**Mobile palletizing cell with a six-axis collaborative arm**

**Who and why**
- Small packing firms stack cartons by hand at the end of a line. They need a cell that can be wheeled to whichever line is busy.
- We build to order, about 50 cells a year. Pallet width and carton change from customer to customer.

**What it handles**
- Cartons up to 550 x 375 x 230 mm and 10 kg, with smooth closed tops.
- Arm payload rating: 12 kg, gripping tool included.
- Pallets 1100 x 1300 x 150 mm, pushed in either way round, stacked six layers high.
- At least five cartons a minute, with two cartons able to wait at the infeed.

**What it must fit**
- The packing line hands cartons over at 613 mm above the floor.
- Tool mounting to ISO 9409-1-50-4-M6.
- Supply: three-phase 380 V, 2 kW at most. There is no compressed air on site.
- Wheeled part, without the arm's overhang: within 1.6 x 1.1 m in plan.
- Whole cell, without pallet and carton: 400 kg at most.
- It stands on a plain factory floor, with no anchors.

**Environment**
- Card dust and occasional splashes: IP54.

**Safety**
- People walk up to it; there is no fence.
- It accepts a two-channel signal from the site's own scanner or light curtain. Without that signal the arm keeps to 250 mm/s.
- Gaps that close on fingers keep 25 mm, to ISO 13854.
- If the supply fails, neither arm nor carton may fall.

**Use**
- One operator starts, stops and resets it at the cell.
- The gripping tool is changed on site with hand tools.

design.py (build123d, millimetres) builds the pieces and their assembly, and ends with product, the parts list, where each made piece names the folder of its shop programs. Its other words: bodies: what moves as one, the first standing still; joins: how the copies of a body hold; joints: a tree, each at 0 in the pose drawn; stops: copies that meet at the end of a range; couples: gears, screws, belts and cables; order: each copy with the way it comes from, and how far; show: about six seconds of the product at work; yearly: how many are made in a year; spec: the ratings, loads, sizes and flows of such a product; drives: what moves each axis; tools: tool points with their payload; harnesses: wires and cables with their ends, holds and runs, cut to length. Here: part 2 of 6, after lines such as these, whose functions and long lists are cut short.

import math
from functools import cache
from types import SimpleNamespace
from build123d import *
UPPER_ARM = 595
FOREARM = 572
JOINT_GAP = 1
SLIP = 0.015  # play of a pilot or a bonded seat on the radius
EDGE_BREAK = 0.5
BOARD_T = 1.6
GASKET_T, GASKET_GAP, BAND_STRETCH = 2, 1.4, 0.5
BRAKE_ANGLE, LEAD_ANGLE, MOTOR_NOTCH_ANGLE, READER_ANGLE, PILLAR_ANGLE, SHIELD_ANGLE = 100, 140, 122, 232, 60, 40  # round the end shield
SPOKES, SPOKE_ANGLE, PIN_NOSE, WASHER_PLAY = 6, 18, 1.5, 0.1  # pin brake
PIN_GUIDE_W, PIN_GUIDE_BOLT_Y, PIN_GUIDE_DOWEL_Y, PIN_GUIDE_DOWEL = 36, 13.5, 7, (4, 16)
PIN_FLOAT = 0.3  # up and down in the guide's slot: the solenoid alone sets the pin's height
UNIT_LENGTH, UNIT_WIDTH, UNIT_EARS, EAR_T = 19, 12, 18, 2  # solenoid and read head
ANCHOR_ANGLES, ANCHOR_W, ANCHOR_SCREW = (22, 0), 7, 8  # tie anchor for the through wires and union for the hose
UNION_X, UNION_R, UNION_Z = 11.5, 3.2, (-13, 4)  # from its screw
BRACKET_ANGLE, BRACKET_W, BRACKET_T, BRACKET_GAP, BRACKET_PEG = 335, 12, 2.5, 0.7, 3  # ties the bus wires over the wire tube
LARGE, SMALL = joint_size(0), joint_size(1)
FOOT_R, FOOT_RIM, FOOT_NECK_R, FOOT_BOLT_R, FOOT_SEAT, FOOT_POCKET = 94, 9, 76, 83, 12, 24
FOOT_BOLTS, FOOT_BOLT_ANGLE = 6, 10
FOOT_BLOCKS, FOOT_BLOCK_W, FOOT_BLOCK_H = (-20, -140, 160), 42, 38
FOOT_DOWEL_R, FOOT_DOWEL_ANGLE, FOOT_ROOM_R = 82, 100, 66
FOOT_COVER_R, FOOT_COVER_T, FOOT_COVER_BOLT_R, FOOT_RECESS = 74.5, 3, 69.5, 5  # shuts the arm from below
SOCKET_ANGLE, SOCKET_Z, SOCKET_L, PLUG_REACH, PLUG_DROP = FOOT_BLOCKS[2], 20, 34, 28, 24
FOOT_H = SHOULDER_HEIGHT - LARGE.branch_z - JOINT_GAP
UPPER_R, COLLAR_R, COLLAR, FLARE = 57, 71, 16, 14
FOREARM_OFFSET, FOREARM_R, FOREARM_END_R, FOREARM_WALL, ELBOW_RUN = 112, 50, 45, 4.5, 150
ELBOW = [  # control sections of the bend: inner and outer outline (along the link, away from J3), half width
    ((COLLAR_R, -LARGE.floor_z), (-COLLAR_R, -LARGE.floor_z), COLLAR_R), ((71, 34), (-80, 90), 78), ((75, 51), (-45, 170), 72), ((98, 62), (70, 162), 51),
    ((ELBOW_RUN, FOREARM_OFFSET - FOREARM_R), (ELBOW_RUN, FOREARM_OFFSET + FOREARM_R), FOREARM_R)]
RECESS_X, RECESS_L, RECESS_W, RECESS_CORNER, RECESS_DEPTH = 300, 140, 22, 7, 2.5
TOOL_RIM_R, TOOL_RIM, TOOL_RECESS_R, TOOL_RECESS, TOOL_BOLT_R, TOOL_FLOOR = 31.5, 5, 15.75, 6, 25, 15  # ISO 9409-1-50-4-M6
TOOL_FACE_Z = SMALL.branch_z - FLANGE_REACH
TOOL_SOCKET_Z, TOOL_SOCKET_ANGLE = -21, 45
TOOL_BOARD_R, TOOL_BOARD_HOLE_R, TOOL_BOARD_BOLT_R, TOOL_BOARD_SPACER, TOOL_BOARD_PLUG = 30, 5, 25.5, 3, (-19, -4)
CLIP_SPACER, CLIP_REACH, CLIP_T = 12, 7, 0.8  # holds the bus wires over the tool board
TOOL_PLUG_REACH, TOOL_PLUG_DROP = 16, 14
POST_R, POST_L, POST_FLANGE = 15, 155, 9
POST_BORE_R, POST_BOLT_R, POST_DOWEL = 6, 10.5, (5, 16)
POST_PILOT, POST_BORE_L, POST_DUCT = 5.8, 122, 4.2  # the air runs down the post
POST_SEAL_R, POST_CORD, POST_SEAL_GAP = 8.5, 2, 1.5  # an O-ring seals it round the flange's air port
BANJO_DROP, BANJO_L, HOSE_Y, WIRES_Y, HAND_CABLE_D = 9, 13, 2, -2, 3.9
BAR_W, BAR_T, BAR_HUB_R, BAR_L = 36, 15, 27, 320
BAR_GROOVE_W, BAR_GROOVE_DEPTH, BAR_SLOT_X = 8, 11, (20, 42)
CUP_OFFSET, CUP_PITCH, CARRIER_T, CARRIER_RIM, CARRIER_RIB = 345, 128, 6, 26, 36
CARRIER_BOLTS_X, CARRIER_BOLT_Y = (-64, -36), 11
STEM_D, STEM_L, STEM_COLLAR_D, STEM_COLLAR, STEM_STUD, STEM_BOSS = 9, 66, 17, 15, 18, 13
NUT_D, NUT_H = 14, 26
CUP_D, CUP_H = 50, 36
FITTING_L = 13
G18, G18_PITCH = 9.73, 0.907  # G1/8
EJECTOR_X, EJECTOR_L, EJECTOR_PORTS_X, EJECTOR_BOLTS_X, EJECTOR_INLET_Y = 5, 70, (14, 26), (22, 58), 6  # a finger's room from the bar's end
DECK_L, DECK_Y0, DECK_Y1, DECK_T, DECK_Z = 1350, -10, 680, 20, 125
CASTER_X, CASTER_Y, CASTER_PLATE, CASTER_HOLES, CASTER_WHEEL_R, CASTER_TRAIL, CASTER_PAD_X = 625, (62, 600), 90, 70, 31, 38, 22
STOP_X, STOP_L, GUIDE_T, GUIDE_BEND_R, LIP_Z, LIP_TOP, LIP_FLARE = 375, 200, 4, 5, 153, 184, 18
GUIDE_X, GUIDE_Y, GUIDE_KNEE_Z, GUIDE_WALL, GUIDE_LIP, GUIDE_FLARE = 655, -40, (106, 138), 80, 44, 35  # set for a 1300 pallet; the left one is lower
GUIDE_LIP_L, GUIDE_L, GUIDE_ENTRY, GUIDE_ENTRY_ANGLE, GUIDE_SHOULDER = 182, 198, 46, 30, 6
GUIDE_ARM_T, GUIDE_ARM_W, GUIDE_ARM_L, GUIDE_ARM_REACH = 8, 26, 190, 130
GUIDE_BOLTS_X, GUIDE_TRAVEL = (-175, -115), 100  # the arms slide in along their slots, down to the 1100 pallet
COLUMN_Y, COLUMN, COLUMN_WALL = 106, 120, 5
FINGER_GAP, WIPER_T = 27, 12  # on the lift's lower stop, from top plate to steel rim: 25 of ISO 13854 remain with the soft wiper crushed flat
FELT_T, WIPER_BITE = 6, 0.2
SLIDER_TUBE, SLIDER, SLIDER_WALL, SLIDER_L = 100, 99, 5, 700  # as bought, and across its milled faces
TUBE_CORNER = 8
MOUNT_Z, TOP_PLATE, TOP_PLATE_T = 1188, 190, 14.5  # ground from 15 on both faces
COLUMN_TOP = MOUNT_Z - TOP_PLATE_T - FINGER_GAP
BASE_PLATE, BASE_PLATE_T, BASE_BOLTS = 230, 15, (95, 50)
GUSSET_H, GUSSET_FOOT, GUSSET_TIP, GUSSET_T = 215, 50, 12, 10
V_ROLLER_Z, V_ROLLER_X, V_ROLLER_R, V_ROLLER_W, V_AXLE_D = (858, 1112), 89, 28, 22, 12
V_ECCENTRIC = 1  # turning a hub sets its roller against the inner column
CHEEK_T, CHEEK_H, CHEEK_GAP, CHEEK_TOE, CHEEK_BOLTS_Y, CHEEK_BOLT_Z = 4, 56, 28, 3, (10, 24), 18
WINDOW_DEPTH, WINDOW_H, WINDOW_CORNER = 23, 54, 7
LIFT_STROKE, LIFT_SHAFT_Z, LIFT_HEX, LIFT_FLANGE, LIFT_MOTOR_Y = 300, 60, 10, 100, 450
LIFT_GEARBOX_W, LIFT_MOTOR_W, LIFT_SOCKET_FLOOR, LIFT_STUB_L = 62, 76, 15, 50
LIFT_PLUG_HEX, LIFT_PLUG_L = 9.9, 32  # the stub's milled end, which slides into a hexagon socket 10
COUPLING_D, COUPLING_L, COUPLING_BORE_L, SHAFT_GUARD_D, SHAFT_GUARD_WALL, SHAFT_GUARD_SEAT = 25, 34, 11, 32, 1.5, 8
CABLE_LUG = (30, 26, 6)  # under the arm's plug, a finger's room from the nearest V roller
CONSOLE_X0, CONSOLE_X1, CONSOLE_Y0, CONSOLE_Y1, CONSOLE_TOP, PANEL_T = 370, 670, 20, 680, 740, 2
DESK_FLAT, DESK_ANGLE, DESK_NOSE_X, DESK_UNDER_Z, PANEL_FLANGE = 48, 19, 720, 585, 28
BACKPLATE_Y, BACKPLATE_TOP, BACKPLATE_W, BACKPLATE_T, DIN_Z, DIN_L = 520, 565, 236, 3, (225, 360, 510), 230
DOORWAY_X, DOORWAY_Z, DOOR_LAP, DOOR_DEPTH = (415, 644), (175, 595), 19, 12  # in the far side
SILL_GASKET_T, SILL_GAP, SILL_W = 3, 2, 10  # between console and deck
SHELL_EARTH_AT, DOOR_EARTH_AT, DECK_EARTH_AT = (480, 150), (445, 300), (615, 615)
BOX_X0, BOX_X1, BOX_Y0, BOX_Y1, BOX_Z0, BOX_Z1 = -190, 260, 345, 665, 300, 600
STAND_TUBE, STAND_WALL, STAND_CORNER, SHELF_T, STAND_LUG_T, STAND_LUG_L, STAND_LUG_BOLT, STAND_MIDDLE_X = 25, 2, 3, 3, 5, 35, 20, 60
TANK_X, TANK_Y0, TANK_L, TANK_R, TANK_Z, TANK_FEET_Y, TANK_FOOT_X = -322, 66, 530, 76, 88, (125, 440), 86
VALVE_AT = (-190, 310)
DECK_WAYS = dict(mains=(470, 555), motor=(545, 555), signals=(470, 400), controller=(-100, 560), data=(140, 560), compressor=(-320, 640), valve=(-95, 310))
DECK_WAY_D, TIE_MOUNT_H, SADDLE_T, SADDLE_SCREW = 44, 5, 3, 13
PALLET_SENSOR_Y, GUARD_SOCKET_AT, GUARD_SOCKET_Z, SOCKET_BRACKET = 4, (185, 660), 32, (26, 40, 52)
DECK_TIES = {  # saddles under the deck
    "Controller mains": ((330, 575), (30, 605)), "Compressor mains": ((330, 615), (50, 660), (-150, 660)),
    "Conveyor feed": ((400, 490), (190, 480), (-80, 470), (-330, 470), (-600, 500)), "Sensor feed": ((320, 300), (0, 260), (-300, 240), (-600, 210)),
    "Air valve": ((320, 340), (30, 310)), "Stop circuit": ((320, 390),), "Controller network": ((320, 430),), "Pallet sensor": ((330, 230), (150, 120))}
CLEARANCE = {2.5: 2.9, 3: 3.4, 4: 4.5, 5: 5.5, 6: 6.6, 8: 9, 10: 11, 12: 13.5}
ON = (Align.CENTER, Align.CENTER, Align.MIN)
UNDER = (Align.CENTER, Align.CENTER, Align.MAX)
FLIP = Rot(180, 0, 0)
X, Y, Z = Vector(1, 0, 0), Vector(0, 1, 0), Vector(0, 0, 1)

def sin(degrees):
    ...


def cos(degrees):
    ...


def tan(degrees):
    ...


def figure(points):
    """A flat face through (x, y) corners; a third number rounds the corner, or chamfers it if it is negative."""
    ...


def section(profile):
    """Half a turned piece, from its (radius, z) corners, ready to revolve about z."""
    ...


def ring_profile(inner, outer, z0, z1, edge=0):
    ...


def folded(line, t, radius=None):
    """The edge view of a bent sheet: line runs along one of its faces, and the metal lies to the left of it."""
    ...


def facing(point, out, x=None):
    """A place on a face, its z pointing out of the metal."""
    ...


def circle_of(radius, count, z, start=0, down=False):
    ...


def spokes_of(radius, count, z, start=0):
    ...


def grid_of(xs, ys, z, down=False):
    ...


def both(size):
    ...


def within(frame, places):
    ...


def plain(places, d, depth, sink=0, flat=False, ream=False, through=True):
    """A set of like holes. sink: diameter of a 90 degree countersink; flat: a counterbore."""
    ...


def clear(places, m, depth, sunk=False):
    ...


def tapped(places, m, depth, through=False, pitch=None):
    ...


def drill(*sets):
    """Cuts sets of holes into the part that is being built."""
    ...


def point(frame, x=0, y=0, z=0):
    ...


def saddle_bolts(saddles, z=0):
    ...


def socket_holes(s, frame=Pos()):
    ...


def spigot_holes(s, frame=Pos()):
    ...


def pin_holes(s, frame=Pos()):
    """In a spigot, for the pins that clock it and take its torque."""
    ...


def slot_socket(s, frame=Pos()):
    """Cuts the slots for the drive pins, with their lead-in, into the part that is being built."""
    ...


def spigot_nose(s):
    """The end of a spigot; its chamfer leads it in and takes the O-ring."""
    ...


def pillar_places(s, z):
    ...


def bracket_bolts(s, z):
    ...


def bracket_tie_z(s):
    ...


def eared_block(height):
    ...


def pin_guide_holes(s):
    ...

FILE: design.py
def pin_guide_mouth(s):
    """The face toward the solenoid, its x upright."""
    return Plane((s.guide_l - PIN_NOSE, 0, s.pin_height), x_dir=Z, z_dir=X)


def make_pin_guide(s):  # the flanks of its slot carry the pin close to the spokes, and two dowels pass their blow to the end shield
    with BuildPart() as guide:
        with Locations((s.guide_l / 2 - PIN_NOSE, 0)):
            Box(s.guide_l, PIN_GUIDE_W, 2 * s.pin_height, align=ON)
        with BuildSketch(pin_guide_mouth(s)):
            SlotCenterToCenter(2 * PIN_FLOAT, s.pin_d)
        extrude(amount=-s.guide_l, mode=Mode.SUBTRACT)
        chamfer(guide.faces().sort_by(Axis.X)[-1].inner_wires().edges(), EDGE_BREAK)
        drill(*pin_guide_holes(s))
    return guide.part


def make_read_head(s):
    underside, reach = s.ring_top_z + 0.5 - s.deck_z, s.unit_x - s.tube_r - 1.5
    with BuildPart() as head:
        add(eared_block(underside))
        with Locations((-reach, 0, underside)):
            Box(reach + 8, UNIT_WIDTH, 3, align=(Align.MIN, Align.CENTER, Align.MIN))
    return head.part


def make_tie_anchor():
    with BuildPart() as anchor:
        with Locations((ANCHOR_SCREW, 0, 0)):
            Box(ANCHOR_SCREW + ANCHOR_W / 2, ANCHOR_W, EAR_T, align=(Align.MAX, Align.CENTER, Align.MIN))
            Box(4, ANCHOR_W, ANCHOR_W, align=(Align.MAX, Align.CENTER, Align.MIN))
        with Locations((ANCHOR_SCREW - 2, 0, ANCHOR_W / 2)):
            Box(1.6, ANCHOR_W, 3.2, mode=Mode.SUBTRACT)
        drill(clear([Pos(0, 0, EAR_T)], 2.5, EAR_T))
    return anchor.part


def make_wire_bracket(s):  # the bus wires are tied to its peg, so that their twist ends here and not in the plug
    peg, post, toe = s.bundle_d / 2, s.unit_x - 1, s.unit_x + 9
    top, head = (bracket_tie_z(s) + z for z in both(BRACKET_PEG / 2))
    with BuildPart() as bracket:
        extrude(Plane.XZ * figure([(toe, 0), (toe, EAR_T), (post + 4, EAR_T), (post + 4, top, 2), (peg + 2, top), (peg + 2, head), (peg + 3, head), (peg + 3, head + 1),
                                   (peg, head + 1, 0.8), (peg, top - BRACKET_T, 1), (post, top - BRACKET_T, 1), (post, 0)]), BRACKET_W / 2, both=True)
        half = [(peg, BRACKET_PEG / 2), (peg + 3, BRACKET_PEG / 2), (post - 4, BRACKET_W / 2), (toe, BRACKET_W / 2)]
        extrude(figure(half + [(x, -y) for x, y in half[::-1]]), head + 1, mode=Mode.INTERSECT)
        drill(clear(bracket_bolts(s, EAR_T), 2.5, EAR_T))
    return bracket.part


def make_hose_union():  # its swivel takes the joint's turn off the hose
    with BuildPart() as union:
        with Locations((UNION_X, 0, 0)):
            Box(UNION_X + ANCHOR_W / 2, 2 * UNION_R - 0.4, EAR_T, align=(Align.MAX, Align.CENTER, Align.MIN))
        with Locations((UNION_X, 0, UNION_Z[0])):
            Cylinder(UNION_R, UNION_Z[1] - UNION_Z[0], align=ON)
        drill(clear([Pos(0, 0, EAR_T)], 2.5, EAR_T), plain([Pos(UNION_X, 0, UNION_Z[1])], 2, UNION_Z[1] - UNION_Z[0]))
    return union.part


def make_drive_board(s):  # open on the branch side for the through wires
    with BuildPart() as board:
        with BuildSketch():
            Circle(s.board_r)
            with Locations((s.board_r / 2, 0)):
                SlotCenterToCenter(s.board_r, s.board_slot, mode=Mode.SUBTRACT)
            split(bisect_by=Plane.YZ.offset(s.board_flat), keep=Keep.BOTTOM)
            for angle, notch in ((BRAKE_ANGLE, 4), (MOTOR_NOTCH_ANGLE, 6), (READER_ANGLE, 6)):
                with PolarLocations(s.board_r, 1, angle):
                    Circle(notch, mode=Mode.SUBTRACT)
            with Locations(*pillar_places(s, 0)):
                Circle(1.6, mode=Mode.SUBTRACT)
            with Locations(*s.wrist_plugs, *[Vector(at) + along * peg for at, along in ((s.centre_plug, X), (s.branch_plug, Y)) for peg in s.bus_pegs]):  # the sockets' pegs
                Circle(1.5, mode=Mode.SUBTRACT)
        extrude(amount=BOARD_T)
    return board.part


# ================================================================ foot, links, tool flange
FOOT_FRAME = Pos(0, 0, FOOT_H + JOINT_GAP)
FOOT_SOCKET = spokes_of(FOOT_R, 1, SOCKET_Z, SOCKET_ANGLE)[0]
FOOT_DRAFT = 2
FOOT_COVER_Z = FOOT_RECESS - GASKET_GAP - FOOT_COVER_T
FOOT_RECESS_R = FOOT_COVER_R + 0.3


def foot_bolts(z):
    return circle_of(FOOT_BOLT_R, FOOT_BOLTS, z, FOOT_BOLT_ANGLE)


def foot_dowels(z, down=False):
    return circle_of(FOOT_DOWEL_R, 2, z, FOOT_DOWEL_ANGLE, down)


def foot_cover_bolts(z):
    return circle_of(FOOT_COVER_BOLT_R, FOOT_BOLTS, z, FOOT_BOLT_ANGLE, down=True)


def foot_holes():
    return [clear(foot_bolts(FOOT_SEAT), 8, FOOT_SEAT), plain(foot_dowels(0, True), 8, 11, ream=True, through=False), socket_holes(LARGE, FOOT_FRAME),
            tapped(foot_cover_bolts(FOOT_RECESS), 3, 7), plain([FOOT_SOCKET], 28, 2, flat=True), plain([FOOT_SOCKET], 18.5, 44), tapped([FOOT_SOCKET], 20, 15, pitch=1.5)]


def foot_room(stock=0):
    s, floor = LARGE, FOOT_H - LARGE.land
    return [(s.socket_r - stock, FOOT_H + stock, 0 if stock else -0.5), (s.socket_r - stock, floor + stock, stock), (s.spigot_bore_r - stock / 10, floor + stock),
            (s.spigot_bore_r + 0.6, floor - 6), (s.socket_r, floor - 10, 4), (FOOT_ROOM_R, 0)]


def foot_pocket():
    with BuildSketch() as pocket:
        with Locations((FOOT_BOLT_R + FOOT_POCKET - 9, 0)):
            RectangleRounded(2 * FOOT_POCKET, FOOT_POCKET, 9)
    return pocket.sketch


def foot_casting(stock=0):
    """Cone, blocks and screw pockets; with stock, as it comes out of the sand."""
    s, floor = LARGE, FOOT_H - LARGE.land
    lean = stock and s.land * tan(FOOT_DRAFT)
    with BuildPart() as foot:
        revolve(section([(FOOT_R, 0), (FOOT_R - 0.5, FOOT_RIM, 4), (FOOT_NECK_R, floor - 6, 4), (FOOT_NECK_R - 2, floor),
                         *([(FOOT_NECK_R - 2.5, floor + stock)] if stock else []),
                         (s.land_r + stock + lean, floor + stock), (s.land_r + stock, FOOT_H + stock), *foot_room(stock)]), Axis.Z)
        with BuildSketch():
            with Locations(*[Rot(0, 0, angle) * Pos(FOOT_R, 0) for angle in FOOT_BLOCKS]):
                Rectangle(FOOT_R - FOOT_ROOM_R - 1, FOOT_BLOCK_W, align=(Align.MAX, Align.CENTER))
        extrude(amount=FOOT_BLOCK_H, taper=FOOT_DRAFT)
        if not stock:
            pocket = foot_pocket()
            with BuildSketch(Plane.XY.offset(FOOT_SEAT)):
                with PolarLocations(0, FOOT_BOLTS, FOOT_BOLT_ANGLE):
                    add(pocket)
            extrude(amount=FOOT_H, mode=Mode.SUBTRACT)
    return foot.part


def make_foot():
    with BuildPart() as foot:
        add(foot_casting())
        Cylinder(FOOT_RECESS_R, FOOT_RECESS, align=ON, mode=Mode.SUBTRACT)
        slot_socket(LARGE, FOOT_FRAME)
        drill(*foot_holes())
    return foot.part


def foot_cover_holes():
    return [clear(foot_cover_bolts(0), 3, FOOT_COVER_T, sunk=True)]


def make_foot_cover():  # carries the tie of the arm's wires
    with BuildPart() as cover:
        Cylinder(FOOT_COVER_R, FOOT_COVER_T, align=ON)
        drill(*foot_cover_holes())
    return cover.part


def make_foot_gasket():
    with BuildPart() as gasket:
        with BuildSketch():
            Circle(FOOT_COVER_R)
            Circle(2 * FOOT_COVER_BOLT_R - FOOT_COVER_R, mode=Mode.SUBTRACT)
        extrude(amount=GASKET_T)
        drill(clear(foot_cover_bolts(0), 3, GASKET_T))
    return gasket.part


UPPER_L = UPPER_ARM - 2 * LARGE.next_x


def upper_arm_profile():
    half = [*spigot_nose(LARGE), (LARGE.spigot_r, 0), (COLLAR_R, 0, -0.5), (COLLAR_R, COLLAR, 16), (UPPER_R, COLLAR + FLARE, 16)]
    return half + [(r, UPPER_L - z, *edge) for r, z, *edge in half[::-1]]


def upper_arm_holes():
    return [holes(LARGE, end) for end in (Pos(), Pos(0, 0, UPPER_L) * FLIP) for holes in (spigot_holes, pin_holes)]


def make_upper_arm():
    with BuildPart() as link:
        revolve(section(upper_arm_profile()), Axis.Z)
        drill(*upper_arm_holes())
    return link.part


FOREARM_END = FOREARM - SMALL.next_x
WRIST_FRAME = facing((FOREARM_END, 0, -FOREARM_OFFSET), -X, Z)


@cache
def forearm_body(wall=0):
    """Round sections that fan through the elbow and taper to the wrist; with wall, the room inside."""
    taper = [ELBOW[-1], ((FOREARM_END, FOREARM_OFFSET - FOREARM_END_R), (FOREARM_END, FOREARM_OFFSET + FOREARM_END_R), FOREARM_END_R)]
    skin = []
    for rows in (ELBOW, taper):
        for side in both(1):
            poles = []
            for (x0, z0), (x1, z1), half in rows:
                middle, across = Vector(x0 + x1, 0, -z0 - z1) / 2, Vector(x0 - x1, 0, z1 - z0) * side * (1 - wall / half)
                poles.append([middle + Y * y * (half - wall) + across * out for y, out in ((1, 0), (1, 1), (-1, 1), (-1, 0))])
            skin.append(Face.make_bezier_surface(poles, [[3, 1, 1, 3]] * len(rows)))
    ends = [Face(rim) for rim in Wire.combine([edge for face in skin for edge in face.edges() if min(
        abs(edge.bounding_box().min.Z - LARGE.floor_z), abs(edge.bounding_box().min.X - FOREARM_END)) < 0.01])]
    return Solid(Shell(skin + ends))


def forearm_ends(stock=0):
    """Sections of the socket at the elbow and of the spigot at the wrist."""
    s, w = LARGE, SMALL
    socket = [(s.socket_r - stock, stock - JOINT_GAP, -0.5), (s.land_r + stock, stock - JOINT_GAP), (s.land_r + stock, s.floor_z), (s.land_r, s.floor_z - 6),
              (s.spigot_bore_r + 1, s.floor_z - 5), (s.spigot_bore_r + 1, s.floor_z + stock), (s.socket_r - stock, s.floor_z + stock)]
    nose = [(w.spigot_bore_r, w.floor_z - stock), (w.socket_r + stock, w.floor_z - stock)] if stock else spigot_nose(w)
    spigot = [*nose, (nose[1][0], 0), (FOREARM_END_R - 2, 0), (FOREARM_END_R - 2, 9), (w.spigot_bore_r, 5)]
    return section(socket), WRIST_FRAME * section(spigot)


def recess_z():
    radius = FOREARM_R + (FOREARM_END_R - FOREARM_R) * (RECESS_X - ELBOW_RUN) / (FOREARM_END - ELBOW_RUN)
    return round(-FOREARM_OFFSET - radius + RECESS_DEPTH, 1)


def forearm_room():
    """The core leaves a pad behind the nameplate recess, so that the wall keeps its thickness there."""
    pad, half = recess_z() + FOREARM_WALL, RECESS_L / 2 + FOREARM_WALL
    with BuildPart() as room:
        add(forearm_body(FOREARM_WALL))
        extrude(Plane.XZ * figure([(RECESS_X - half, pad), (RECESS_X + half, pad), (RECESS_X + half + 24, pad - 6), (RECESS_X - half - 24, pad - 6)]),
                FOREARM_R, both=True, mode=Mode.SUBTRACT)
    return room.part


def forearm_holes():
    return [socket_holes(LARGE), spigot_holes(SMALL, WRIST_FRAME), pin_holes(SMALL, WRIST_FRAME * Rot(0, 0, 180))]


def make_forearm():
    socket, spigot = forearm_ends()
    with BuildPart() as link:
        add(forearm_body())
        add(forearm_room(), mode=Mode.SUBTRACT)
        revolve(socket, Axis.Z)
        revolve(spigot, WRIST_FRAME.z_axis)
        with BuildSketch(Plane.XY.offset(recess_z())):  # nameplate recess
            with Locations((RECESS_X, 0)):
                RectangleRounded(RECESS_L, RECESS_W, RECESS_CORNER)
        extrude(amount=-10, mode=Mode.SUBTRACT)
        slot_socket(LARGE)
        drill(*forearm_holes())
    return link.part


TOOL_SOCKET = spokes_of(SMALL.barrel_r, 1, TOOL_SOCKET_Z, TOOL_SOCKET_ANGLE)[0]


def tool_bolts(z):
    return circle_of(TOOL_BOLT_R, 4, z, 45, down=True)


def tool_board_bolts(z):
    return circle_of(TOOL_BOARD_BOLT_R, 2, z, 90)


def tool_flange_profile():
    s, floor = SMALL, TOOL_FACE_Z + TOOL_FLOOR
    return [(TOOL_RECESS_R, TOOL_FACE_Z, -0.5), (TOOL_RIM_R, TOOL_FACE_Z, -0.5), (TOOL_RIM_R, TOOL_FACE_Z + TOOL_RIM), (s.barrel_r, TOOL_FACE_Z + TOOL_RIM, 3),
            (s.barrel_r, s.floor_z, -1), (s.land_r, s.floor_z), (s.land_r, -JOINT_GAP), (s.socket_r, -JOINT_GAP, -0.5), (s.socket_r, s.floor_z),
            (s.socket_r - 4, s.floor_z), (s.socket_r - 4, floor, 2), (0, floor), (0, TOOL_FACE_Z + TOOL_RECESS), (TOOL_RECESS_R, TOOL_FACE_Z + TOOL_RECESS)]


def tool_flange_holes():
    """The floor is shut but for the M5 air port in its middle."""
    return [tapped(tool_bolts(TOOL_FACE_Z), 6, 9), plain(circle_of(TOOL_BOLT_R, 1, TOOL_FACE_Z, down=True), 6, 7, ream=True, through=False),
            tapped([Pos(0, 0, TOOL_FACE_Z + TOOL_RECESS) * FLIP], 5, TOOL_FLOOR - TOOL_RECESS, through=True), tapped(tool_board_bolts(TOOL_FACE_Z + TOOL_FLOOR), 3, 8), socket_holes(SMALL),
            plain([TOOL_SOCKET], 17, 3, flat=True), tapped([TOOL_SOCKET], 12, 17, through=True, pitch=1)]


def make_tool_flange():
    with BuildPart() as flange:
        revolve(section(tool_flange_profile()), Axis.Z)
        slot_socket(SMALL)
        drill(*tool_flange_holes())
    return flange.part


def make_tool_board():  # the air port's fitting stands in its middle
    with BuildPart() as board:
        with BuildSketch():
            Circle(TOOL_BOARD_R)
            Circle(TOOL_BOARD_HOLE_R, mode=Mode.SUBTRACT)
            with Locations(*tool_board_bolts(0)):
                Circle(1.6, mode=Mode.SUBTRACT)
            with Locations(TOOL_BOARD_PLUG):  # peg of the bus socket
                Circle(1.5, mode=Mode.SUBTRACT)
        extrude(amount=BOARD_T)
    return board.part


def make_cable_clip():
    r = SMALL.bundle_d / 2
    with BuildPart() as clip:
        with BuildSketch(Plane.XZ):
            with Locations((-CLIP_REACH, 0)):
                Rectangle(CLIP_REACH + 3, 2 * CLIP_T, align=(Align.MIN, Align.MIN))
            with Locations((-CLIP_REACH, r + CLIP_T)):
                Circle(r + CLIP_T)
                Circle(r, mode=Mode.SUBTRACT)
        extrude(amount=3, both=True)
        drill(clear([Pos(0, 0, 2 * CLIP_T)], 3, 2 * CLIP_T))
    return clip.part


def make_panel_socket(thread, collar, length, body=0):
    with BuildPart() as socket:
        revolve(section([(0, -length), (thread / 2, -length, -0.5), (thread / 2, 0), (collar / 2, 0), (collar / 2, 4, -0.5), (thread / 3, 4), (thread / 3, -4), (0, -4)]), Axis.Z)
        if body:
            revolve(section(ring_profile(0, thread / 2 - 1.5, -body, -length, 0.5)), Axis.Z)
    return socket.part


def make_arm_plug():
    """An angled plug; x points down along its cable."""
    with BuildPart() as plug:
        revolve(section([(0, -4), (20 / 3, -4), (20 / 3, 4), (14, 4, -1), (14, 16, -1), (11, 16), (11, PLUG_REACH + 11, 6), (0, PLUG_REACH + 11)]), Axis.Z)
        with Locations(facing((0, 0, PLUG_REACH), X)):
            Cylinder(9, PLUG_DROP, align=ON)
    return plug.part


def make_tool_plug():
    """The hand's angled M8 plug."""
    with BuildPart() as plug:
        revolve(section([(0, -4), (4, -4), (4, 4), (5.5, 4, -0.5), (5.5, 10, -0.5), (4.5, 10), (4.5, TOOL_PLUG_REACH + 5, 2), (0, TOOL_PLUG_REACH + 5)]), Axis.Z)
        with Locations(facing((0, 0, TOOL_PLUG_REACH), X)):
            Cylinder(3.5, TOOL_PLUG_DROP, align=ON)
    return plug.part


# ================================================================ gripper: z = 0 is the tool face, the bar points along x
def post_bolts(z):
    return circle_of(POST_BOLT_R, 4, z, 45, down=True)


def post_dowels(z, down=False):
    """They clock the bar on the post and take J6's torque; the hose's groove lies where a fourth would."""
    return plain(circle_of(POST_BOLT_R, 4, z, down=down)[1:], POST_DOWEL[0], POST_DOWEL[1] / 2 + 1, ream=True, through=False)


def gripper_post_profile():
    pilot, seat, floor = TOOL_RECESS_R - SLIP, TOOL_RECESS - POST_SEAL_GAP, POST_PILOT - POST_BORE_L
    return [(POST_DUCT / 2, -POST_L), (POST_R, -POST_L, -0.3), (POST_R, -POST_FLANGE, 2), (TOOL_RIM_R, -POST_FLANGE, -0.5), (TOOL_RIM_R, 0, -0.5), (pilot, 0),
            (pilot, POST_PILOT, -0.5), (POST_SEAL_R, POST_PILOT), (POST_SEAL_R, seat), (POST_BORE_R, seat), (POST_BORE_R, floor),
            (POST_DUCT / 2, floor - (POST_BORE_R - POST_DUCT / 2) * tan(20))]


def gripper_post_holes():
    return [clear(circle_of(TOOL_BOLT_R, 4, 0, 45), 6, POST_FLANGE), plain(circle_of(TOOL_BOLT_R, 1, 0), 6, 7, ream=True, through=False),
            tapped(post_bolts(-POST_L), 4, 12), post_dowels(-POST_L, down=True), tapped([Pos(0, 0, -POST_L) * FLIP], 5, 6)]


def make_gripper_post():
    with BuildPart() as post:
        revolve(section(gripper_post_profile()), Axis.Z)
        drill(*gripper_post_holes())
    return post.part


def make_banjo():  # its hollow screw is driven from below
    with BuildPart() as banjo:
        revolve(section([(0, 4), (2.5, 4), (2.5, 0), (4, 0), (4, -BANJO_DROP - 5, -0.5), (0, -BANJO_DROP - 5)]), Axis.Z)
        with Locations(facing((0, 0, -BANJO_DROP), X)):
            Cylinder(3, BANJO_L, align=ON)
        with BuildSketch(Plane.XY.offset(-BANJO_DROP - 5)):
            RegularPolygon(1.5, 6, major_radius=False)
        extrude(amount=2.5, mode=Mode.SUBTRACT)
        drill(plain([Pos(0, 0, 4)], 2.4, BANJO_DROP + 5.5), plain([facing((BANJO_L, 0, -BANJO_DROP), X)], 2, BANJO_L))
    return banjo.part


def carrier_bolts(z):
    return grid_of(CARRIER_BOLTS_X, both(CARRIER_BOLT_Y), z)


def gripper_bar_holes():
    return [clear(post_bolts(0), 4, BAR_T), plain([FLIP], 2 * POST_BORE_R, BAR_T), post_dowels(BAR_T),
            tapped(within(Pos(CUP_OFFSET, 0), carrier_bolts(BAR_T)), 6, BAR_T, through=True)]


def gripper_bar_plan():
    with BuildSketch() as plan:
        Circle(BAR_HUB_R)
        Rectangle(BAR_L, BAR_W, align=(Align.MIN, Align.CENTER))
        fillet(plan.vertices().filter_by_position(Axis.X, 1, BAR_HUB_R), 12)
        fillet(plan.vertices().group_by(Axis.X)[-1], 3)
    return plan.sketch


def gripper_bar_groove():  # for hose and cable
    with BuildSketch() as groove:
        SlotCenterPoint((BAR_L / 2, 0), (0, 0), BAR_GROOVE_W)
    return groove.sketch


def gripper_bar_slot():  # lets the cable into the groove
    with BuildSketch() as slot:
        SlotCenterPoint((sum(BAR_SLOT_X) / 2, 0), (BAR_SLOT_X[0], 0), BAR_GROOVE_W)
    return slot.sketch


def make_gripper_bar():
    with BuildPart() as bar:
        extrude(gripper_bar_plan(), BAR_T)
        extrude(gripper_bar_groove(), BAR_GROOVE_DEPTH, mode=Mode.SUBTRACT)
        extrude(gripper_bar_slot(), BAR_T, mode=Mode.SUBTRACT)
        drill(*gripper_bar_holes())
    return bar.part


def stem_places(z):
    """x points inward, at the middle of the opposite side."""
    return [Pos(x, y, z) * Rot(0, 0, math.degrees(math.atan2(-y, -2 * x))) for x in both(CUP_PITCH / 2) for y in both(CUP_PITCH / 2)]


def ejector_bolts(z):
    return grid_of(EJECTOR_BOLTS_X, [0], z)


def cup_carrier_holes():
    return [clear(stem_places(CARRIER_T), 8, CARRIER_T), clear(carrier_bolts(CARRIER_T), 6, CARRIER_T, sunk=True), clear(ejector_bolts(CARRIER_T), 4, CARRIER_T, sunk=True)]


def cup_carrier_plan():
    window = (CUP_PITCH - CARRIER_RIM - CARRIER_RIB) / 2
    with BuildSketch() as plan:
        RectangleRounded(CUP_PITCH + CARRIER_RIM, CUP_PITCH + CARRIER_RIM, 5)
        with GridLocations(0, CARRIER_RIB + window, 1, 2):
            RectangleRounded(CUP_PITCH - CARRIER_RIM, window, 6, mode=Mode.SUBTRACT)
    return plan.sketch


def make_cup_carrier():
    with BuildPart() as carrier:
        extrude(cup_carrier_plan(), CARRIER_T)
        drill(*cup_carrier_holes())
    return carrier.part


STEM_PORT = facing((STEM_COLLAR_D / 2, 0, -STEM_COLLAR / 2), X)


def cup_stem_profile():
    collar, boss = STEM_COLLAR_D / 2, STEM_BOSS - STEM_L
    return [(0, -STEM_L), (7, -STEM_L, -0.5), (7, boss), (STEM_D / 2, boss + 4), (STEM_D / 2, -STEM_COLLAR - 3), (collar, -STEM_COLLAR), (collar, 0, -0.5),
            (3, 0), (3, 3), (4, 3), (4, STEM_STUD, -0.8), (0, STEM_STUD)]


def cup_stem_holes():
    mouth = [Pos(0, 0, -STEM_L) * FLIP]
    return [plain(mouth, 5, STEM_L - 5, through=False), tapped(mouth, G18, 8, pitch=G18_PITCH), plain([STEM_PORT], 8.5, 1.2, flat=True), tapped([STEM_PORT], 5, 8.5, through=True)]


def make_cup_stem():
    with BuildPart() as stem:
        revolve(section(cup_stem_profile()), Axis.Z)
        drill(*cup_stem_holes())
    return stem.part


def stem_nut_profile():
    return ring_profile(0, NUT_D / 2, 0, NUT_H, 0.5)


def stem_nut_holes():
    return [tapped([FLIP], 8, 15), plain([facing((NUT_D / 2, 0, NUT_H - 3.5), X)], 3, NUT_D)]  # with a hole for a tommy bar


def make_stem_nut():
    with BuildPart() as nut:
        revolve(section(stem_nut_profile()), Axis.Z)
        drill(*stem_nut_holes())
    return nut.part


def make_cup_nipple():
    with BuildPart() as nipple:
        with BuildSketch():
            RegularPolygon(11, 6, major_radius=False)
        extrude(amount=-7)
        Cylinder(G18 / 2, 6, align=ON)
        Cylinder(6, 13, align=UNDER)
        Cylinder(2.5, 30, mode=Mode.SUBTRACT)
    return nipple.part


def make_suction_cup():
    r = CUP_D / 2
    with BuildPart() as cup:
        revolve(section([(6, -7), (15, -7, 2), (16, -13), (r, -21, 1), (17, -28), (r, -CUP_H), (r - 2, -CUP_H), (14, -28), (r - 4, -21), (13, -14), (6, -13)]), Axis.Z)
    return cup.part


def make_hose_fitting():
    with BuildPart() as fitting:
        revolve(section([(1.2, -3.5), (2.5, -3.5), (2.5, 0), (4, 0), (4, FITTING_L, -0.5), (1.2, FITTING_L)]), Axis.Z)
    return fitting.part


def make_ejector():
    with BuildPart() as ejector:
        with Locations((EJECTOR_X + EJECTOR_L / 2, 0)):
            Box(EJECTOR_L, BAR_W, BAR_T, align=UNDER)
        chamfer(ejector.edges().filter_by(Axis.Z), 2)
        drill(tapped(ejector_bolts(0), 4, 8))
    return ejector.part


# ================================================================ deck, casters, pallet guides
DECK_UNDER = DECK_Z - DECK_T
DECK_MID = (DECK_Y0 + DECK_Y1) / 2
COLUMN_FRAME = Pos(0, COLUMN_Y, 0)
CASTER_FRAMES = grid_of(both(CASTER_X), CASTER_Y, DECK_UNDER)
STOP_FRAMES = [Pos(x, DECK_Y0, 0) * Rot(0, 0, 90) for x in both(STOP_X)]
GUIDE_FRAMES = [Pos(x, GUIDE_Y, z) for x, z in zip(both(GUIDE_X), GUIDE_KNEE_Z)]
LIP_BACK_X = GUIDE_X + GUIDE_T / cos(GUIDE_FLARE) + (DECK_Z + GUIDE_ARM_T - GUIDE_KNEE_Z[0]) * tan(GUIDE_FLARE)  # where the left arm meets its guide
GUIDE_ARM_Y = DECK_Y0 + 1
GUIDE_ARM_FRAMES = [Pos(-LIP_BACK_X, GUIDE_ARM_Y, DECK_Z + GUIDE_ARM_T) * Rot(0, 180, 0), Pos(GUIDE_X + GUIDE_T, GUIDE_ARM_Y, DECK_Z)]

CONSOLE_FRAME = Pos(0, (CONSOLE_Y0 + CONSOLE_Y1) / 2, 0)
CONSOLE_W = CONSOLE_Y1 - CONSOLE_Y0 - 2 * PANEL_T
BACKPLATE_FRAME = Pos((CONSOLE_X0 + CONSOLE_X1) / 2, BACKPLATE_Y, 0) * Rot(0, 0, -90)  # x runs away from the door
BOX_L, BOX_W = BOX_X1 - BOX_X0, BOX_Y1 - BOX_Y0
BOX_MID = Pos((BOX_X0 + BOX_X1) / 2, (BOX_Y0 + BOX_Y1) / 2, 0)
BOX_FRAME = BOX_MID * Rot(0, 0, 90)
STAND_X, STAND_Y = BOX_L / 2 - 5, BOX_W / 2 - 2 * SHELF_T - STAND_TUBE / 2  # the corner legs' outer face, and their middle
TANK_FRAME = Pos(TANK_X, TANK_Y0, DECK_Z)
LIFT_MOTOR_FRAME = Pos(0, LIFT_MOTOR_Y, DECK_Z)
VALVE_FRAME = Pos(*VALVE_AT, DECK_Z)
DECK_EARTH = Pos(*DECK_EARTH_AT, DECK_Z)
PALLET_SENSOR = facing((0, PALLET_SENSOR_Y, DECK_UNDER), -Z, -X)  # under the deck's edge, looking at the pallet's middle block
SOCKET_BRACKET_FRAME = Pos(*GUARD_SOCKET_AT, DECK_Z) * Rot(0, 0, -90)
SOCKET_BRACKET_LINE = [(0, SOCKET_BRACKET[2]), (0, 0), (SOCKET_BRACKET[0], 0)]
GUARD_SOCKET = facing((0, 0, GUARD_SOCKET_Z), -X, Y)


def caster_bolts(z):
    return grid_of(both(CASTER_HOLES / 2), both(CASTER_HOLES / 2), z, down=True)


def stop_bolts(x):
    return [facing((x, y, DECK_Z - DECK_T / 2), -X) for y in both(STOP_L / 2 - 30)]


def guide_bolts(z):
    return grid_of([point(frame, x)[0] for frame in GUIDE_ARM_FRAMES for x in GUIDE_BOLTS_X], [GUIDE_ARM_Y + GUIDE_ARM_W / 2], z)


def base_bolts(z):
    far, near = BASE_BOLTS
    return grid_of(both(far), both(near), z) + grid_of(both(near), both(far), z)


def lift_bolts(z):
    return grid_of(both(LIFT_FLANGE / 2 - 10), both(LIFT_FLANGE / 2 - 10), z)


def lift_motor_bolts(z):
    return grid_of(both(35), both(52), z)


def floor_bolts(x, z):
    """The console is screwed on from under the deck, between the casters."""
    return grid_of([x], (-210, -10, 180), z, down=True)


def backplate_bolts(z):
    return grid_of([22], both(BACKPLATE_W / 2 - 26), z)


def deck_saddles(name):
    return [facing((x, y, DECK_UNDER), -Z, -X) for x, y in DECK_TIES[name]]


def stand_bolts(z):
    return grid_of(both(STAND_X + STAND_LUG_BOLT), both(STAND_Y), z)


def tank_bolts(z):
    return grid_of(both(TANK_FOOT_X), TANK_FEET_Y, z)


def valve_bolts(z):
    return grid_of(both(12), [0], z)


def socket_bracket_bolts(z):
    return grid_of([SOCKET_BRACKET[0] - 8], both(SOCKET_BRACKET[1] / 2 - 8), z)


FRONT_BOLT_X, BACK_BOLT_X = CONSOLE_X1 - 16, CONSOLE_X0 + 16


def deck_holes():
    console = within(CONSOLE_FRAME, floor_bolts(FRONT_BOLT_X, DECK_UNDER) + floor_bolts(BACK_BOLT_X, DECK_UNDER))
    m8 = (within(COLUMN_FRAME, lift_bolts(DECK_Z)) + within(LIFT_MOTOR_FRAME, lift_motor_bolts(0)) + within(BOX_MID, stand_bolts(DECK_Z))
          + within(BACKPLATE_FRAME, backplate_bolts(DECK_Z)) + within(TANK_FRAME, tank_bolts(0)) + guide_bolts(DECK_Z)
          + [place for frame in CASTER_FRAMES for place in within(frame, caster_bolts(0))])
    return [tapped(within(COLUMN_FRAME, base_bolts(DECK_Z)), 12, DECK_T, through=True), tapped(m8, 8, DECK_T, through=True), tapped([DECK_EARTH], 5, 10),
            tapped([place for frame in STOP_FRAMES for place in within(frame, stop_bolts(0))], 4, 11), tapped(within(VALVE_FRAME, valve_bolts(0)), 4, 10),
            tapped(within(PALLET_SENSOR, sensor_bolts(0)), 3, 9), tapped(within(SOCKET_BRACKET_FRAME, socket_bracket_bolts(0)), 5, 10),
            clear(console, 5, DECK_T), tapped([bolt for name in DECK_TIES for bolt in saddle_bolts(deck_saddles(name))], 5, 9)]


def deck_plan():
    with BuildSketch(Plane.XY.offset(DECK_UNDER)) as plan:
        with Locations((0, DECK_MID)):
            RectangleRounded(DECK_L, DECK_Y1 - DECK_Y0, 5)
        with Locations(*DECK_WAYS.values()):
            Circle(DECK_WAY_D / 2, mode=Mode.SUBTRACT)
    return plan.sketch


def make_deck():
    with BuildPart() as deck:
        extrude(deck_plan(), DECK_T)
        chamfer([edge for face in deck.faces().filter_by(Plane.XY) for edge in face.outer_wire().edges()], EDGE_BREAK)
        drill(*deck_holes())
    return deck.part


def make_socket_bracket():  # between the back legs of the controller's stand, for the safeguard's socket
    with BuildPart() as bracket:
        extrude(Plane.XZ * folded(SOCKET_BRACKET_LINE, PANEL_T), SOCKET_BRACKET[1] / 2, both=True)
        drill(clear(socket_bracket_bolts(PANEL_T), 5, PANEL_T), plain([GUARD_SOCKET], 20.5, PANEL_T))
    return bracket.part


CASTER_AXLE = facing((-CASTER_TRAIL, 0, CASTER_WHEEL_R + 1 - DECK_UNDER), Y)


def make_caster_plate():
    with BuildPart() as plate:
        with BuildSketch():
            RectangleRounded(CASTER_PLATE, CASTER_PLATE, 8)
        extrude(amount=-6)
        revolve(section([(0, -6), (34, -6), (34, -12), (10, -12), (10, -18), (16, -18), (16, -22), (0, -22)]), Axis.Z)
        drill(clear(caster_bolts(-6), 8, 6))
    return plate.part


def make_caster_fork():
    """The body of a levelling caster, its pad screwed down onto the floor."""
    with BuildPart() as fork:
        revolve(section([(0, -12), (42, -12, 5), (42, -34, 5), (0, -34)]), Axis.Z)
        revolve(Pos(CASTER_PAD_X, 0) * section([(0, -30), (22, -30), (36, -48, 8), (38, -92, 6), (30, -92), (30, -DECK_UNDER, 3), (0, -DECK_UNDER)]),
                Axis((CASTER_PAD_X, 0, 0), Z))
        extrude(Plane.XZ * figure([(20, -30), (-32, -30), (-56, -72, 12), (-42, -88, 8), (20, -88)]), 24, both=True)
        with Locations(CASTER_AXLE):
            Cylinder(CASTER_WHEEL_R + 2, 32, mode=Mode.SUBTRACT)
            Cylinder(5, 52)
        with Locations((CASTER_PAD_X + 36, 0, -60)):  # window of the thumbwheel
            Box(24, 60, 14, mode=Mode.SUBTRACT)
        with Locations((CASTER_PAD_X, 0, -60)):
            Cylinder(32, 10)
        add(make_caster_plate(), mode=Mode.SUBTRACT)
    return fork.part


def make_caster_wheel():
    with BuildPart() as wheel:
        revolve(section([(5.03, -15.9), (CASTER_WHEEL_R, -15.9, 5), (CASTER_WHEEL_R, 15.9, 5), (5.03, 15.9)]), Axis.Z)
    return wheel.part


STOP_LINE = [(0, DECK_UNDER), (0, LIP_Z), (LIP_FLARE, LIP_TOP)]
GUIDE_LINE = [(GUIDE_LIP * sin(GUIDE_FLARE), GUIDE_LIP * cos(GUIDE_FLARE)), (0, 0), (0, -GUIDE_WALL)]


def pallet_stop_holes():
    return [clear(stop_bolts(-GUIDE_T), 4, GUIDE_T, sunk=True)]


def make_pallet_stop():
    with BuildPart() as stop:
        extrude(Plane.XZ * folded(STOP_LINE, GUIDE_T, GUIDE_BEND_R), STOP_L / 2, both=True)
        drill(*pallet_stop_holes())
    return stop.part


def make_pallet_guide():
    """The right one. Its lip leads a pallet in from above, and its flared end from the front."""
    entry = [(0, -GUIDE_LIP_L), (0, -GUIDE_L), (GUIDE_ENTRY * sin(GUIDE_ENTRY_ANGLE), -GUIDE_L - GUIDE_ENTRY * cos(GUIDE_ENTRY_ANGLE))]
    with BuildPart() as guide:
        extrude(Plane.XZ * folded(GUIDE_LINE, GUIDE_T, GUIDE_BEND_R), GUIDE_LIP_L)
        extrude(Pos(0, 0, -GUIDE_WALL) * folded(entry, GUIDE_T, GUIDE_BEND_R), GUIDE_WALL - GUIDE_SHOULDER)
    return guide.part


def make_left_pallet_guide():
    with BuildPart() as guide:
        add(make_pallet_guide())
        mirror(about=Plane.YZ, mode=Mode.REPLACE)
    return guide.part


def make_guide_arm():
    w = GUIDE_ARM_W
    with BuildPart() as arm:
        extrude(figure([(-GUIDE_ARM_L, 0, 3), (0, 0), (0, -GUIDE_ARM_REACH), (w, -GUIDE_ARM_REACH, 3), (w, w, 3), (-GUIDE_ARM_L, w, 3)]), GUIDE_ARM_T)
        with BuildSketch():
            with Locations(((sum(GUIDE_BOLTS_X) + GUIDE_TRAVEL) / 2, w / 2)):
                SlotOverall(GUIDE_BOLTS_X[1] - GUIDE_BOLTS_X[0] + GUIDE_TRAVEL + 8, CLEARANCE[8])
        extrude(amount=GUIDE_ARM_T, mode=Mode.SUBTRACT)
    return arm.part


# ================================================================ lifting column
COLUMN_FOOT_Z = DECK_Z + BASE_PLATE_T
SLIDER_TOP = MOUNT_Z - TOP_PLATE_T
CORNER_FRAMES = [Pos(0, 0, z) * Rot(0, 0, 45 + 90 * k) for z in V_ROLLER_Z for k in range(4)]  # x runs out through a corner
V_AXLE_L = CHEEK_GAP - 0.4  # shorter than the hub, so that its screws clamp the hub between the cheeks
CHEEK_SIDES = [Rot(-90, 0, 0), Rot(90, 0, 0)]
CHEEK_FACE = Rot(0, -45, 0) * Pos(COLUMN / 2, 0, 0)  # the column's face, as a cheek sees it
CHEEK_LINE = [tuple(point(CHEEK_FACE, z=-CHEEK_TOE)[::2]), (COLUMN * cos(45) - CHEEK_GAP / 2, CHEEK_GAP / 2), (V_ROLLER_X + CHEEK_H / 2, CHEEK_GAP / 2)]


def cheek_bolts(height):
    return [CHEEK_FACE * facing((height, y, -z), X) for y in both(CHEEK_BOLT_Z) for z in CHEEK_BOLTS_Y]


def tube_section(width, height, wall, corner):
    with BuildSketch() as tube:
        RectangleRounded(width, height, corner)
        RectangleRounded(width - 2 * wall, height - 2 * wall, corner - wall, mode=Mode.SUBTRACT)
    return tube.sketch


def outer_column_holes():
    return [tapped([corner * side * bolt for corner in CORNER_FRAMES for side in CHEEK_SIDES for bolt in cheek_bolts(0)], 5, COLUMN_WALL, through=True)]


def make_outer_column():
    with BuildPart() as column:
        extrude(Pos(0, 0, COLUMN_FOOT_Z) * tube_section(COLUMN, COLUMN, COLUMN_WALL, TUBE_CORNER), COLUMN_TOP - COLUMN_FOOT_Z)
        with BuildSketch(*[Plane.YZ.offset(x) for x in (-COLUMN / 2, COLUMN / 2 - WINDOW_DEPTH)]):  # windows for the rollers
            with Locations(*[(y, z) for y in both(COLUMN / 2) for z in V_ROLLER_Z]):
                RectangleRounded(2 * WINDOW_DEPTH, WINDOW_H, WINDOW_CORNER)
        extrude(amount=WINDOW_DEPTH, mode=Mode.SUBTRACT)
        drill(*outer_column_holes(), SHAFT_WAY)
    return column.part


def make_column_plate():
    with BuildPart() as plate:
        with BuildSketch():
            RectangleRounded(BASE_PLATE, BASE_PLATE, 8)
            RectangleRounded(LIFT_FLANGE + 4, LIFT_FLANGE + 4, 6, mode=Mode.SUBTRACT)
        extrude(amount=BASE_PLATE_T)
        drill(plain(base_bolts(BASE_PLATE_T), 14, BASE_PLATE_T))
    return plate.part


def make_gusset():
    with BuildPart() as gusset:
        extrude(figure([(0, 0, -8), (GUSSET_FOOT, 0), (GUSSET_FOOT, GUSSET_TIP), (GUSSET_TIP, GUSSET_H), (0, GUSSET_H)]), GUSSET_T)
    return gusset.part


def slider_outline(inset=0):
    with BuildSketch() as outline:
        RectangleRounded(SLIDER_TUBE - 2 * inset, SLIDER_TUBE - 2 * inset, TUBE_CORNER - inset)
        Rectangle(SLIDER - 2 * inset, SLIDER - 2 * inset, mode=Mode.INTERSECT)
    return outline.sketch


def make_inner_column():  # its four faces are milled straight and parallel, and hard-chromed where the rollers run
    with BuildPart() as column:
        extrude(tube_section(SLIDER_TUBE, SLIDER_TUBE, SLIDER_WALL, TUBE_CORNER), SLIDER_L)
        Box(SLIDER, SLIDER, SLIDER_L, align=ON, mode=Mode.INTERSECT)
    return column.part


def column_collar(size, corner, t):
    with BuildPart() as collar:
        with BuildSketch():
            RectangleRounded(size, size, corner)
        extrude(amount=t)
        extrude(slider_outline(WIPER_BITE), t, mode=Mode.SUBTRACT)
    return collar.part


def make_column_wiper():  # soft foam on the rim; it keeps card dust off the rollers
    return column_collar(COLUMN, TUBE_CORNER, WIPER_T)


def make_column_felt():  # soaked in oil, which it spreads on the tracks
    return column_collar(COLUMN - 2 * COLUMN_WALL, TUBE_CORNER - COLUMN_WALL, FELT_T)


def top_plate_holes():
    return [tapped(foot_bolts(TOP_PLATE_T), 8, TOP_PLATE_T, through=True), plain(foot_dowels(TOP_PLATE_T), 8, 11, ream=True, through=False),
            clear([Pos(0, 0, TOP_PLATE_T)], 8, TOP_PLATE_T, sunk=True)]


ARM_CABLE_START = FOOT_SOCKET * facing((PLUG_DROP, 0, PLUG_REACH - 2), X, Y)
CABLE_LUG_FRAME = facing((-TOP_PLATE / 2, round(ARM_CABLE_START.position.Y, 1), MOUNT_Z - CABLE_LUG[0] + 8), -X, -Z)  # at its saddle; x is down


def cable_lug_holes():
    return [tapped(saddle_bolts([Pos()], CABLE_LUG[2]), 5, CABLE_LUG[2], through=True)]


def make_cable_lug():  # takes the hanging cable's weight off the plug
    height, width, t = CABLE_LUG
    with BuildPart() as lug:
        with BuildSketch():
            with Locations((8 - height / 2, SADDLE_SCREW / 2)):
                RectangleRounded(height, width, 4)
        extrude(amount=t)
        drill(*cable_lug_holes())
    return lug.part


def top_plate_plan():
    with BuildSketch() as plan:
        RectangleRounded(TOP_PLATE, TOP_PLATE, 6)
    return plan.sketch


def make_top_plate():
    with BuildPart() as plate:
        extrude(top_plate_plan(), TOP_PLATE_T)
        drill(*top_plate_holes())
    return plate.part


def roller_cheek_holes():
    return [clear([Pos(V_ROLLER_X, 0, CHEEK_GAP / 2 + CHEEK_T)], 5, CHEEK_T, sunk=True), clear(cheek_bolts(CHEEK_T), 5, CHEEK_T)]


def make_roller_cheek():
    with BuildPart() as cheek:
        extrude(Plane.XZ * folded([*CHEEK_LINE[:2], (V_ROLLER_X, CHEEK_GAP / 2)], CHEEK_T), CHEEK_H / 2, both=True)
        with Locations((V_ROLLER_X, 0, CHEEK_GAP / 2)):
            Cylinder(CHEEK_H / 2, CHEEK_T, arc_size=180, align=(Align.CENTER, Align.MIN, Align.MIN), rotation=(0, 0, -90))
        drill(*roller_cheek_holes())
    return cheek.part


def roller_axle_profile():
    return ring_profile(0, V_AXLE_D / 2 - SLIP, *both(V_AXLE_L / 2), 0.5)


def roller_axle_holes():
    return [tapped([Pos(0, 0, V_AXLE_L / 2)], 5, V_AXLE_L, through=True)]


def make_roller_axle():
    with BuildPart() as axle:
        revolve(section(roller_axle_profile()), Axis.Z)
        drill(*roller_axle_holes())
    return axle.part


def make_v_roller_hub():
    with BuildPart() as hub:
        revolve(section([(0, -CHEEK_GAP / 2), (10, -CHEEK_GAP / 2), (10, -2), (12, 0), (10, 2), (10, CHEEK_GAP / 2), (0, CHEEK_GAP / 2)]), Axis.Z)
        with BuildSketch(Plane.XY.offset(CHEEK_GAP / 2)):
            RegularPolygon(11, 6, major_radius=False)
        extrude(amount=-2.5)
        drill(plain([Pos(0, -V_ECCENTRIC, CHEEK_GAP / 2)], V_AXLE_D, CHEEK_GAP))
    return hub.part


def make_v_roller():
    root, half = V_ROLLER_X - SLIDER * cos(45), V_ROLLER_W / 2  # the flanks lie on two faces of the inner column
    side = [(10.02, 2), (10.02, half), (V_ROLLER_R, half), (V_ROLLER_R, V_ROLLER_R - root), (root + 2, 2)]
    with BuildPart() as roller:
        revolve(section([(12.02, 0), *side, *[(r, -z) for r, z in side[::-1]]]), Axis.Z)
    return roller.part


LIFT_INPUT_X = 25  # the worm lies beside the screw
LIFT_INPUT = facing((LIFT_INPUT_X, 0, LIFT_SHAFT_Z), Y, X)
LIFT_TUBE_L, LIFT_ROD_L, LIFT_ROD_R = 900, 520, 16
LIFT_STUBS_Y = (COLUMN_Y + LIFT_SOCKET_FLOOR, LIFT_MOTOR_Y - LIFT_SOCKET_FLOOR - 1 - LIFT_STUB_L)  # the drive line has 1 of end play
COUPLINGS_Y = (LIFT_STUBS_Y[0] + LIFT_STUB_L - COUPLING_BORE_L, LIFT_STUBS_Y[1] + COUPLING_BORE_L - COUPLING_L)
LIFT_SHAFT_Y = (COUPLINGS_Y[0] + COUPLING_L - COUPLING_BORE_L, COUPLINGS_Y[1] + COUPLING_BORE_L)
SHAFT_GUARD_Y = (COLUMN_Y + LIFT_GEARBOX_W / 2, LIFT_MOTOR_Y - LIFT_MOTOR_W / 2 + SHAFT_GUARD_SEAT)
SHAFT_WAY = plain([facing((LIFT_INPUT_X, COLUMN / 2, DECK_Z + LIFT_SHAFT_Z), Y)], SHAFT_GUARD_D + 0.6, COLUMN_WALL)


def make_lift_cylinder():
    piston = SLIDER_TOP - DECK_Z - LIFT_ROD_L
    with BuildPart() as cylinder:
        with BuildSketch():
            RectangleRounded(LIFT_FLANGE, LIFT_FLANGE, 8)
        extrude(amount=10)
        Box(90, LIFT_GEARBOX_W, 100, align=ON)
        Cylinder(28, LIFT_TUBE_L, align=ON)
        revolve(section([(0, piston), (22.05, piston), (22.05, piston + LIFT_STROKE + 30), (LIFT_ROD_R + 0.05, piston + LIFT_STROKE + 30),
                         (LIFT_ROD_R + 0.05, LIFT_TUBE_L), (0, LIFT_TUBE_L)]), Axis.Z, mode=Mode.SUBTRACT)
        with Locations((0, 0, 30)):
            Cylinder(10.05, piston, align=ON, mode=Mode.SUBTRACT)
        with Locations((0, 0, LIFT_SHAFT_Z)):
            Cylinder(12.95, 20.1, mode=Mode.SUBTRACT)
        with Locations(LIFT_INPUT):
            Cylinder(12.05, 50.1, mode=Mode.SUBTRACT)
            Cylinder(11.05, 40, align=ON, mode=Mode.SUBTRACT)
        drill(clear(lift_bolts(10), 8, 10))
    return cylinder.part


def make_lift_screw():
    with BuildPart() as screw:
        with Locations((0, 0, 30)):
            Cylinder(10, LIFT_TUBE_L - 50, align=ON)
        with Locations((0, 0, LIFT_SHAFT_Z)):
            Cylinder(12.9, 20)
    return screw.part


def make_lift_rod():  # z = 0 is its upper end
    with BuildPart() as rod:
        revolve(section([(0, 0), (LIFT_ROD_R, 0), (LIFT_ROD_R, 30 - LIFT_ROD_L), (22, 30 - LIFT_ROD_L), (22, -LIFT_ROD_L), (10.1, -LIFT_ROD_L), (10.1, -40), (0, -40)]), Axis.Z)
        drill(tapped([Pos()], 8, 20))
    return rod.part


def make_lift_worm():  # with a hexagon socket for the stub
    with BuildPart() as worm:
        Cylinder(12, 50)
        Cylinder(11, 45, align=ON)
        with BuildSketch(Plane.XY.offset(LIFT_SOCKET_FLOOR)):
            RegularPolygon(LIFT_HEX / 2 + 0.03, 6, major_radius=False)
        extrude(amount=40, mode=Mode.SUBTRACT)
    return worm.part


def hexagon(across_flats):
    with BuildSketch() as outline:
        RegularPolygon(across_flats / 2, 6, major_radius=False)
    return outline.sketch


def make_lift_shaft():  # floats between two jaw couplings
    with BuildPart() as shaft:
        extrude(hexagon(LIFT_HEX), LIFT_SHAFT_Y[1] - LIFT_SHAFT_Y[0])
    return shaft.part


def make_lift_stub():  # the coupling clamps the end that stays as drawn bar
    with BuildPart() as stub:
        extrude(hexagon(LIFT_PLUG_HEX), LIFT_PLUG_L)
        chamfer(stub.edges().group_by(Axis.Z)[0], EDGE_BREAK)
        extrude(Pos(0, 0, LIFT_PLUG_L) * hexagon(LIFT_HEX), LIFT_STUB_L - LIFT_PLUG_L)
    return stub.part


def make_lift_coupling():
    with BuildPart() as coupling:
        revolve(section(ring_profile(0, COUPLING_D / 2, 0, COUPLING_L, 0.5)), Axis.Z)
        with BuildSketch(Plane.XY, Plane.XY.offset(COUPLING_L - COUPLING_BORE_L)):
            RegularPolygon(LIFT_HEX / 2, 6, major_radius=False)
        extrude(amount=COUPLING_BORE_L, mode=Mode.SUBTRACT)
    return coupling.part


def make_shaft_guard():  # lies in the column's wall and in the motor's recess
    with BuildPart() as guard:
        revolve(section(ring_profile(SHAFT_GUARD_D / 2 - SHAFT_GUARD_WALL, SHAFT_GUARD_D / 2, 0, SHAFT_GUARD_Y[1] - SHAFT_GUARD_Y[0])), Axis.Z)
    return guard.part


def make_lift_motor():
    with BuildPart() as motor:
        Box(94, 124, 8, align=ON)
        with Locations((LIFT_INPUT_X - 5, 0, 0)):
            Box(100, LIFT_MOTOR_W, 125, align=ON)
        fillet(motor.edges().filter_by(Axis.Y).group_by(Axis.Z)[-1], 12)
        revolve(facing((LIFT_INPUT_X + 40, 0, 78), X) * section([(0, 0), (50, 0), (50, 16), (44, 16), (44, 120), (47, 120), (47, 165, 10), (0, 165)]), Axis((0, 0, 78), X))
        with Locations(LIFT_INPUT):
            Cylinder(11.05, 40, align=UNDER, mode=Mode.SUBTRACT)
            Cylinder(25.05, 20.1, mode=Mode.SUBTRACT)
            with Locations((0, 0, -LIFT_MOTOR_W / 2)):
                Cylinder(SHAFT_GUARD_D / 2 + 0.2, SHAFT_GUARD_SEAT, align=ON, mode=Mode.SUBTRACT)
        drill(clear(lift_motor_bolts(8), 8, 8))
    return motor.part


def make_lift_motor_hub():
    with BuildPart() as hub:
        revolve(section([(0, -40), (11, -40), (11, -10), (25, -10), (25, 10), (0, 10)]), Axis.Z)
        with BuildSketch(Plane.XY.offset(-LIFT_SOCKET_FLOOR)):
            RegularPolygon(LIFT_HEX / 2 + 0.03, 6, major_radius=False)
        extrude(amount=-40, mode=Mode.SUBTRACT)
    return hub.part


# ================================================================ console
DESK_X = CONSOLE_X0 + DESK_FLAT
DESK_NOSE_Z = CONSOLE_TOP - (DESK_NOSE_X - DESK_X) * tan(DESK_ANGLE)
CONSOLE_Z = DECK_Z + SILL_GAP
FRONT_LINE = [(CONSOLE_X1 - PANEL_FLANGE, CONSOLE_Z), (CONSOLE_X1, CONSOLE_Z), (CONSOLE_X1, DESK_UNDER_Z), (DESK_NOSE_X - PANEL_T, DESK_UNDER_Z)]
DESK_LINE = [(DESK_NOSE_X, DESK_UNDER_Z), (DESK_NOSE_X, DESK_NOSE_Z), (DESK_X, CONSOLE_TOP), (CONSOLE_X0, CONSOLE_TOP)]
BACK_LINE = [(CONSOLE_X0, CONSOLE_TOP - PANEL_T), (CONSOLE_X0, CONSOLE_Z), (CONSOLE_X0 + PANEL_FLANGE, CONSOLE_Z)]
BACKPLATE_LINE = [(0, BACKPLATE_TOP), (0, DECK_Z), (36, DECK_Z)]
CLINCH_HOLE, LOCK_HOLE = 6.4, 19.2
LOCK_L, LOCK_SPINDLE_R, LOCK_SQUARE, LOCK_CAM_T = DOOR_DEPTH + PANEL_T, 6, 8, 3
BACKPLATE_EARTH = facing((0, -27, 305), -X)
DOOR_Y = CONSOLE_Y1 + DOOR_DEPTH
DOOR_PLACE = facing((sum(DOORWAY_X) / 2, DOOR_Y, sum(DOORWAY_Z) / 2), -Y, X)  # the middle of its outer face
DOOR_SIZE = [b - a + 2 * DOOR_LAP for a, b in (DOORWAY_X, DOORWAY_Z)]
DOOR_RIM = DOOR_DEPTH - 1
DOOR_EARTH = facing((DOOR_EARTH_AT[0], DOOR_Y - PANEL_T, DOOR_EARTH_AT[1]), -Y)
DIN_FRAMES = [facing((0, 0, z), -X, -Y) for z in DIN_Z]  # y is up
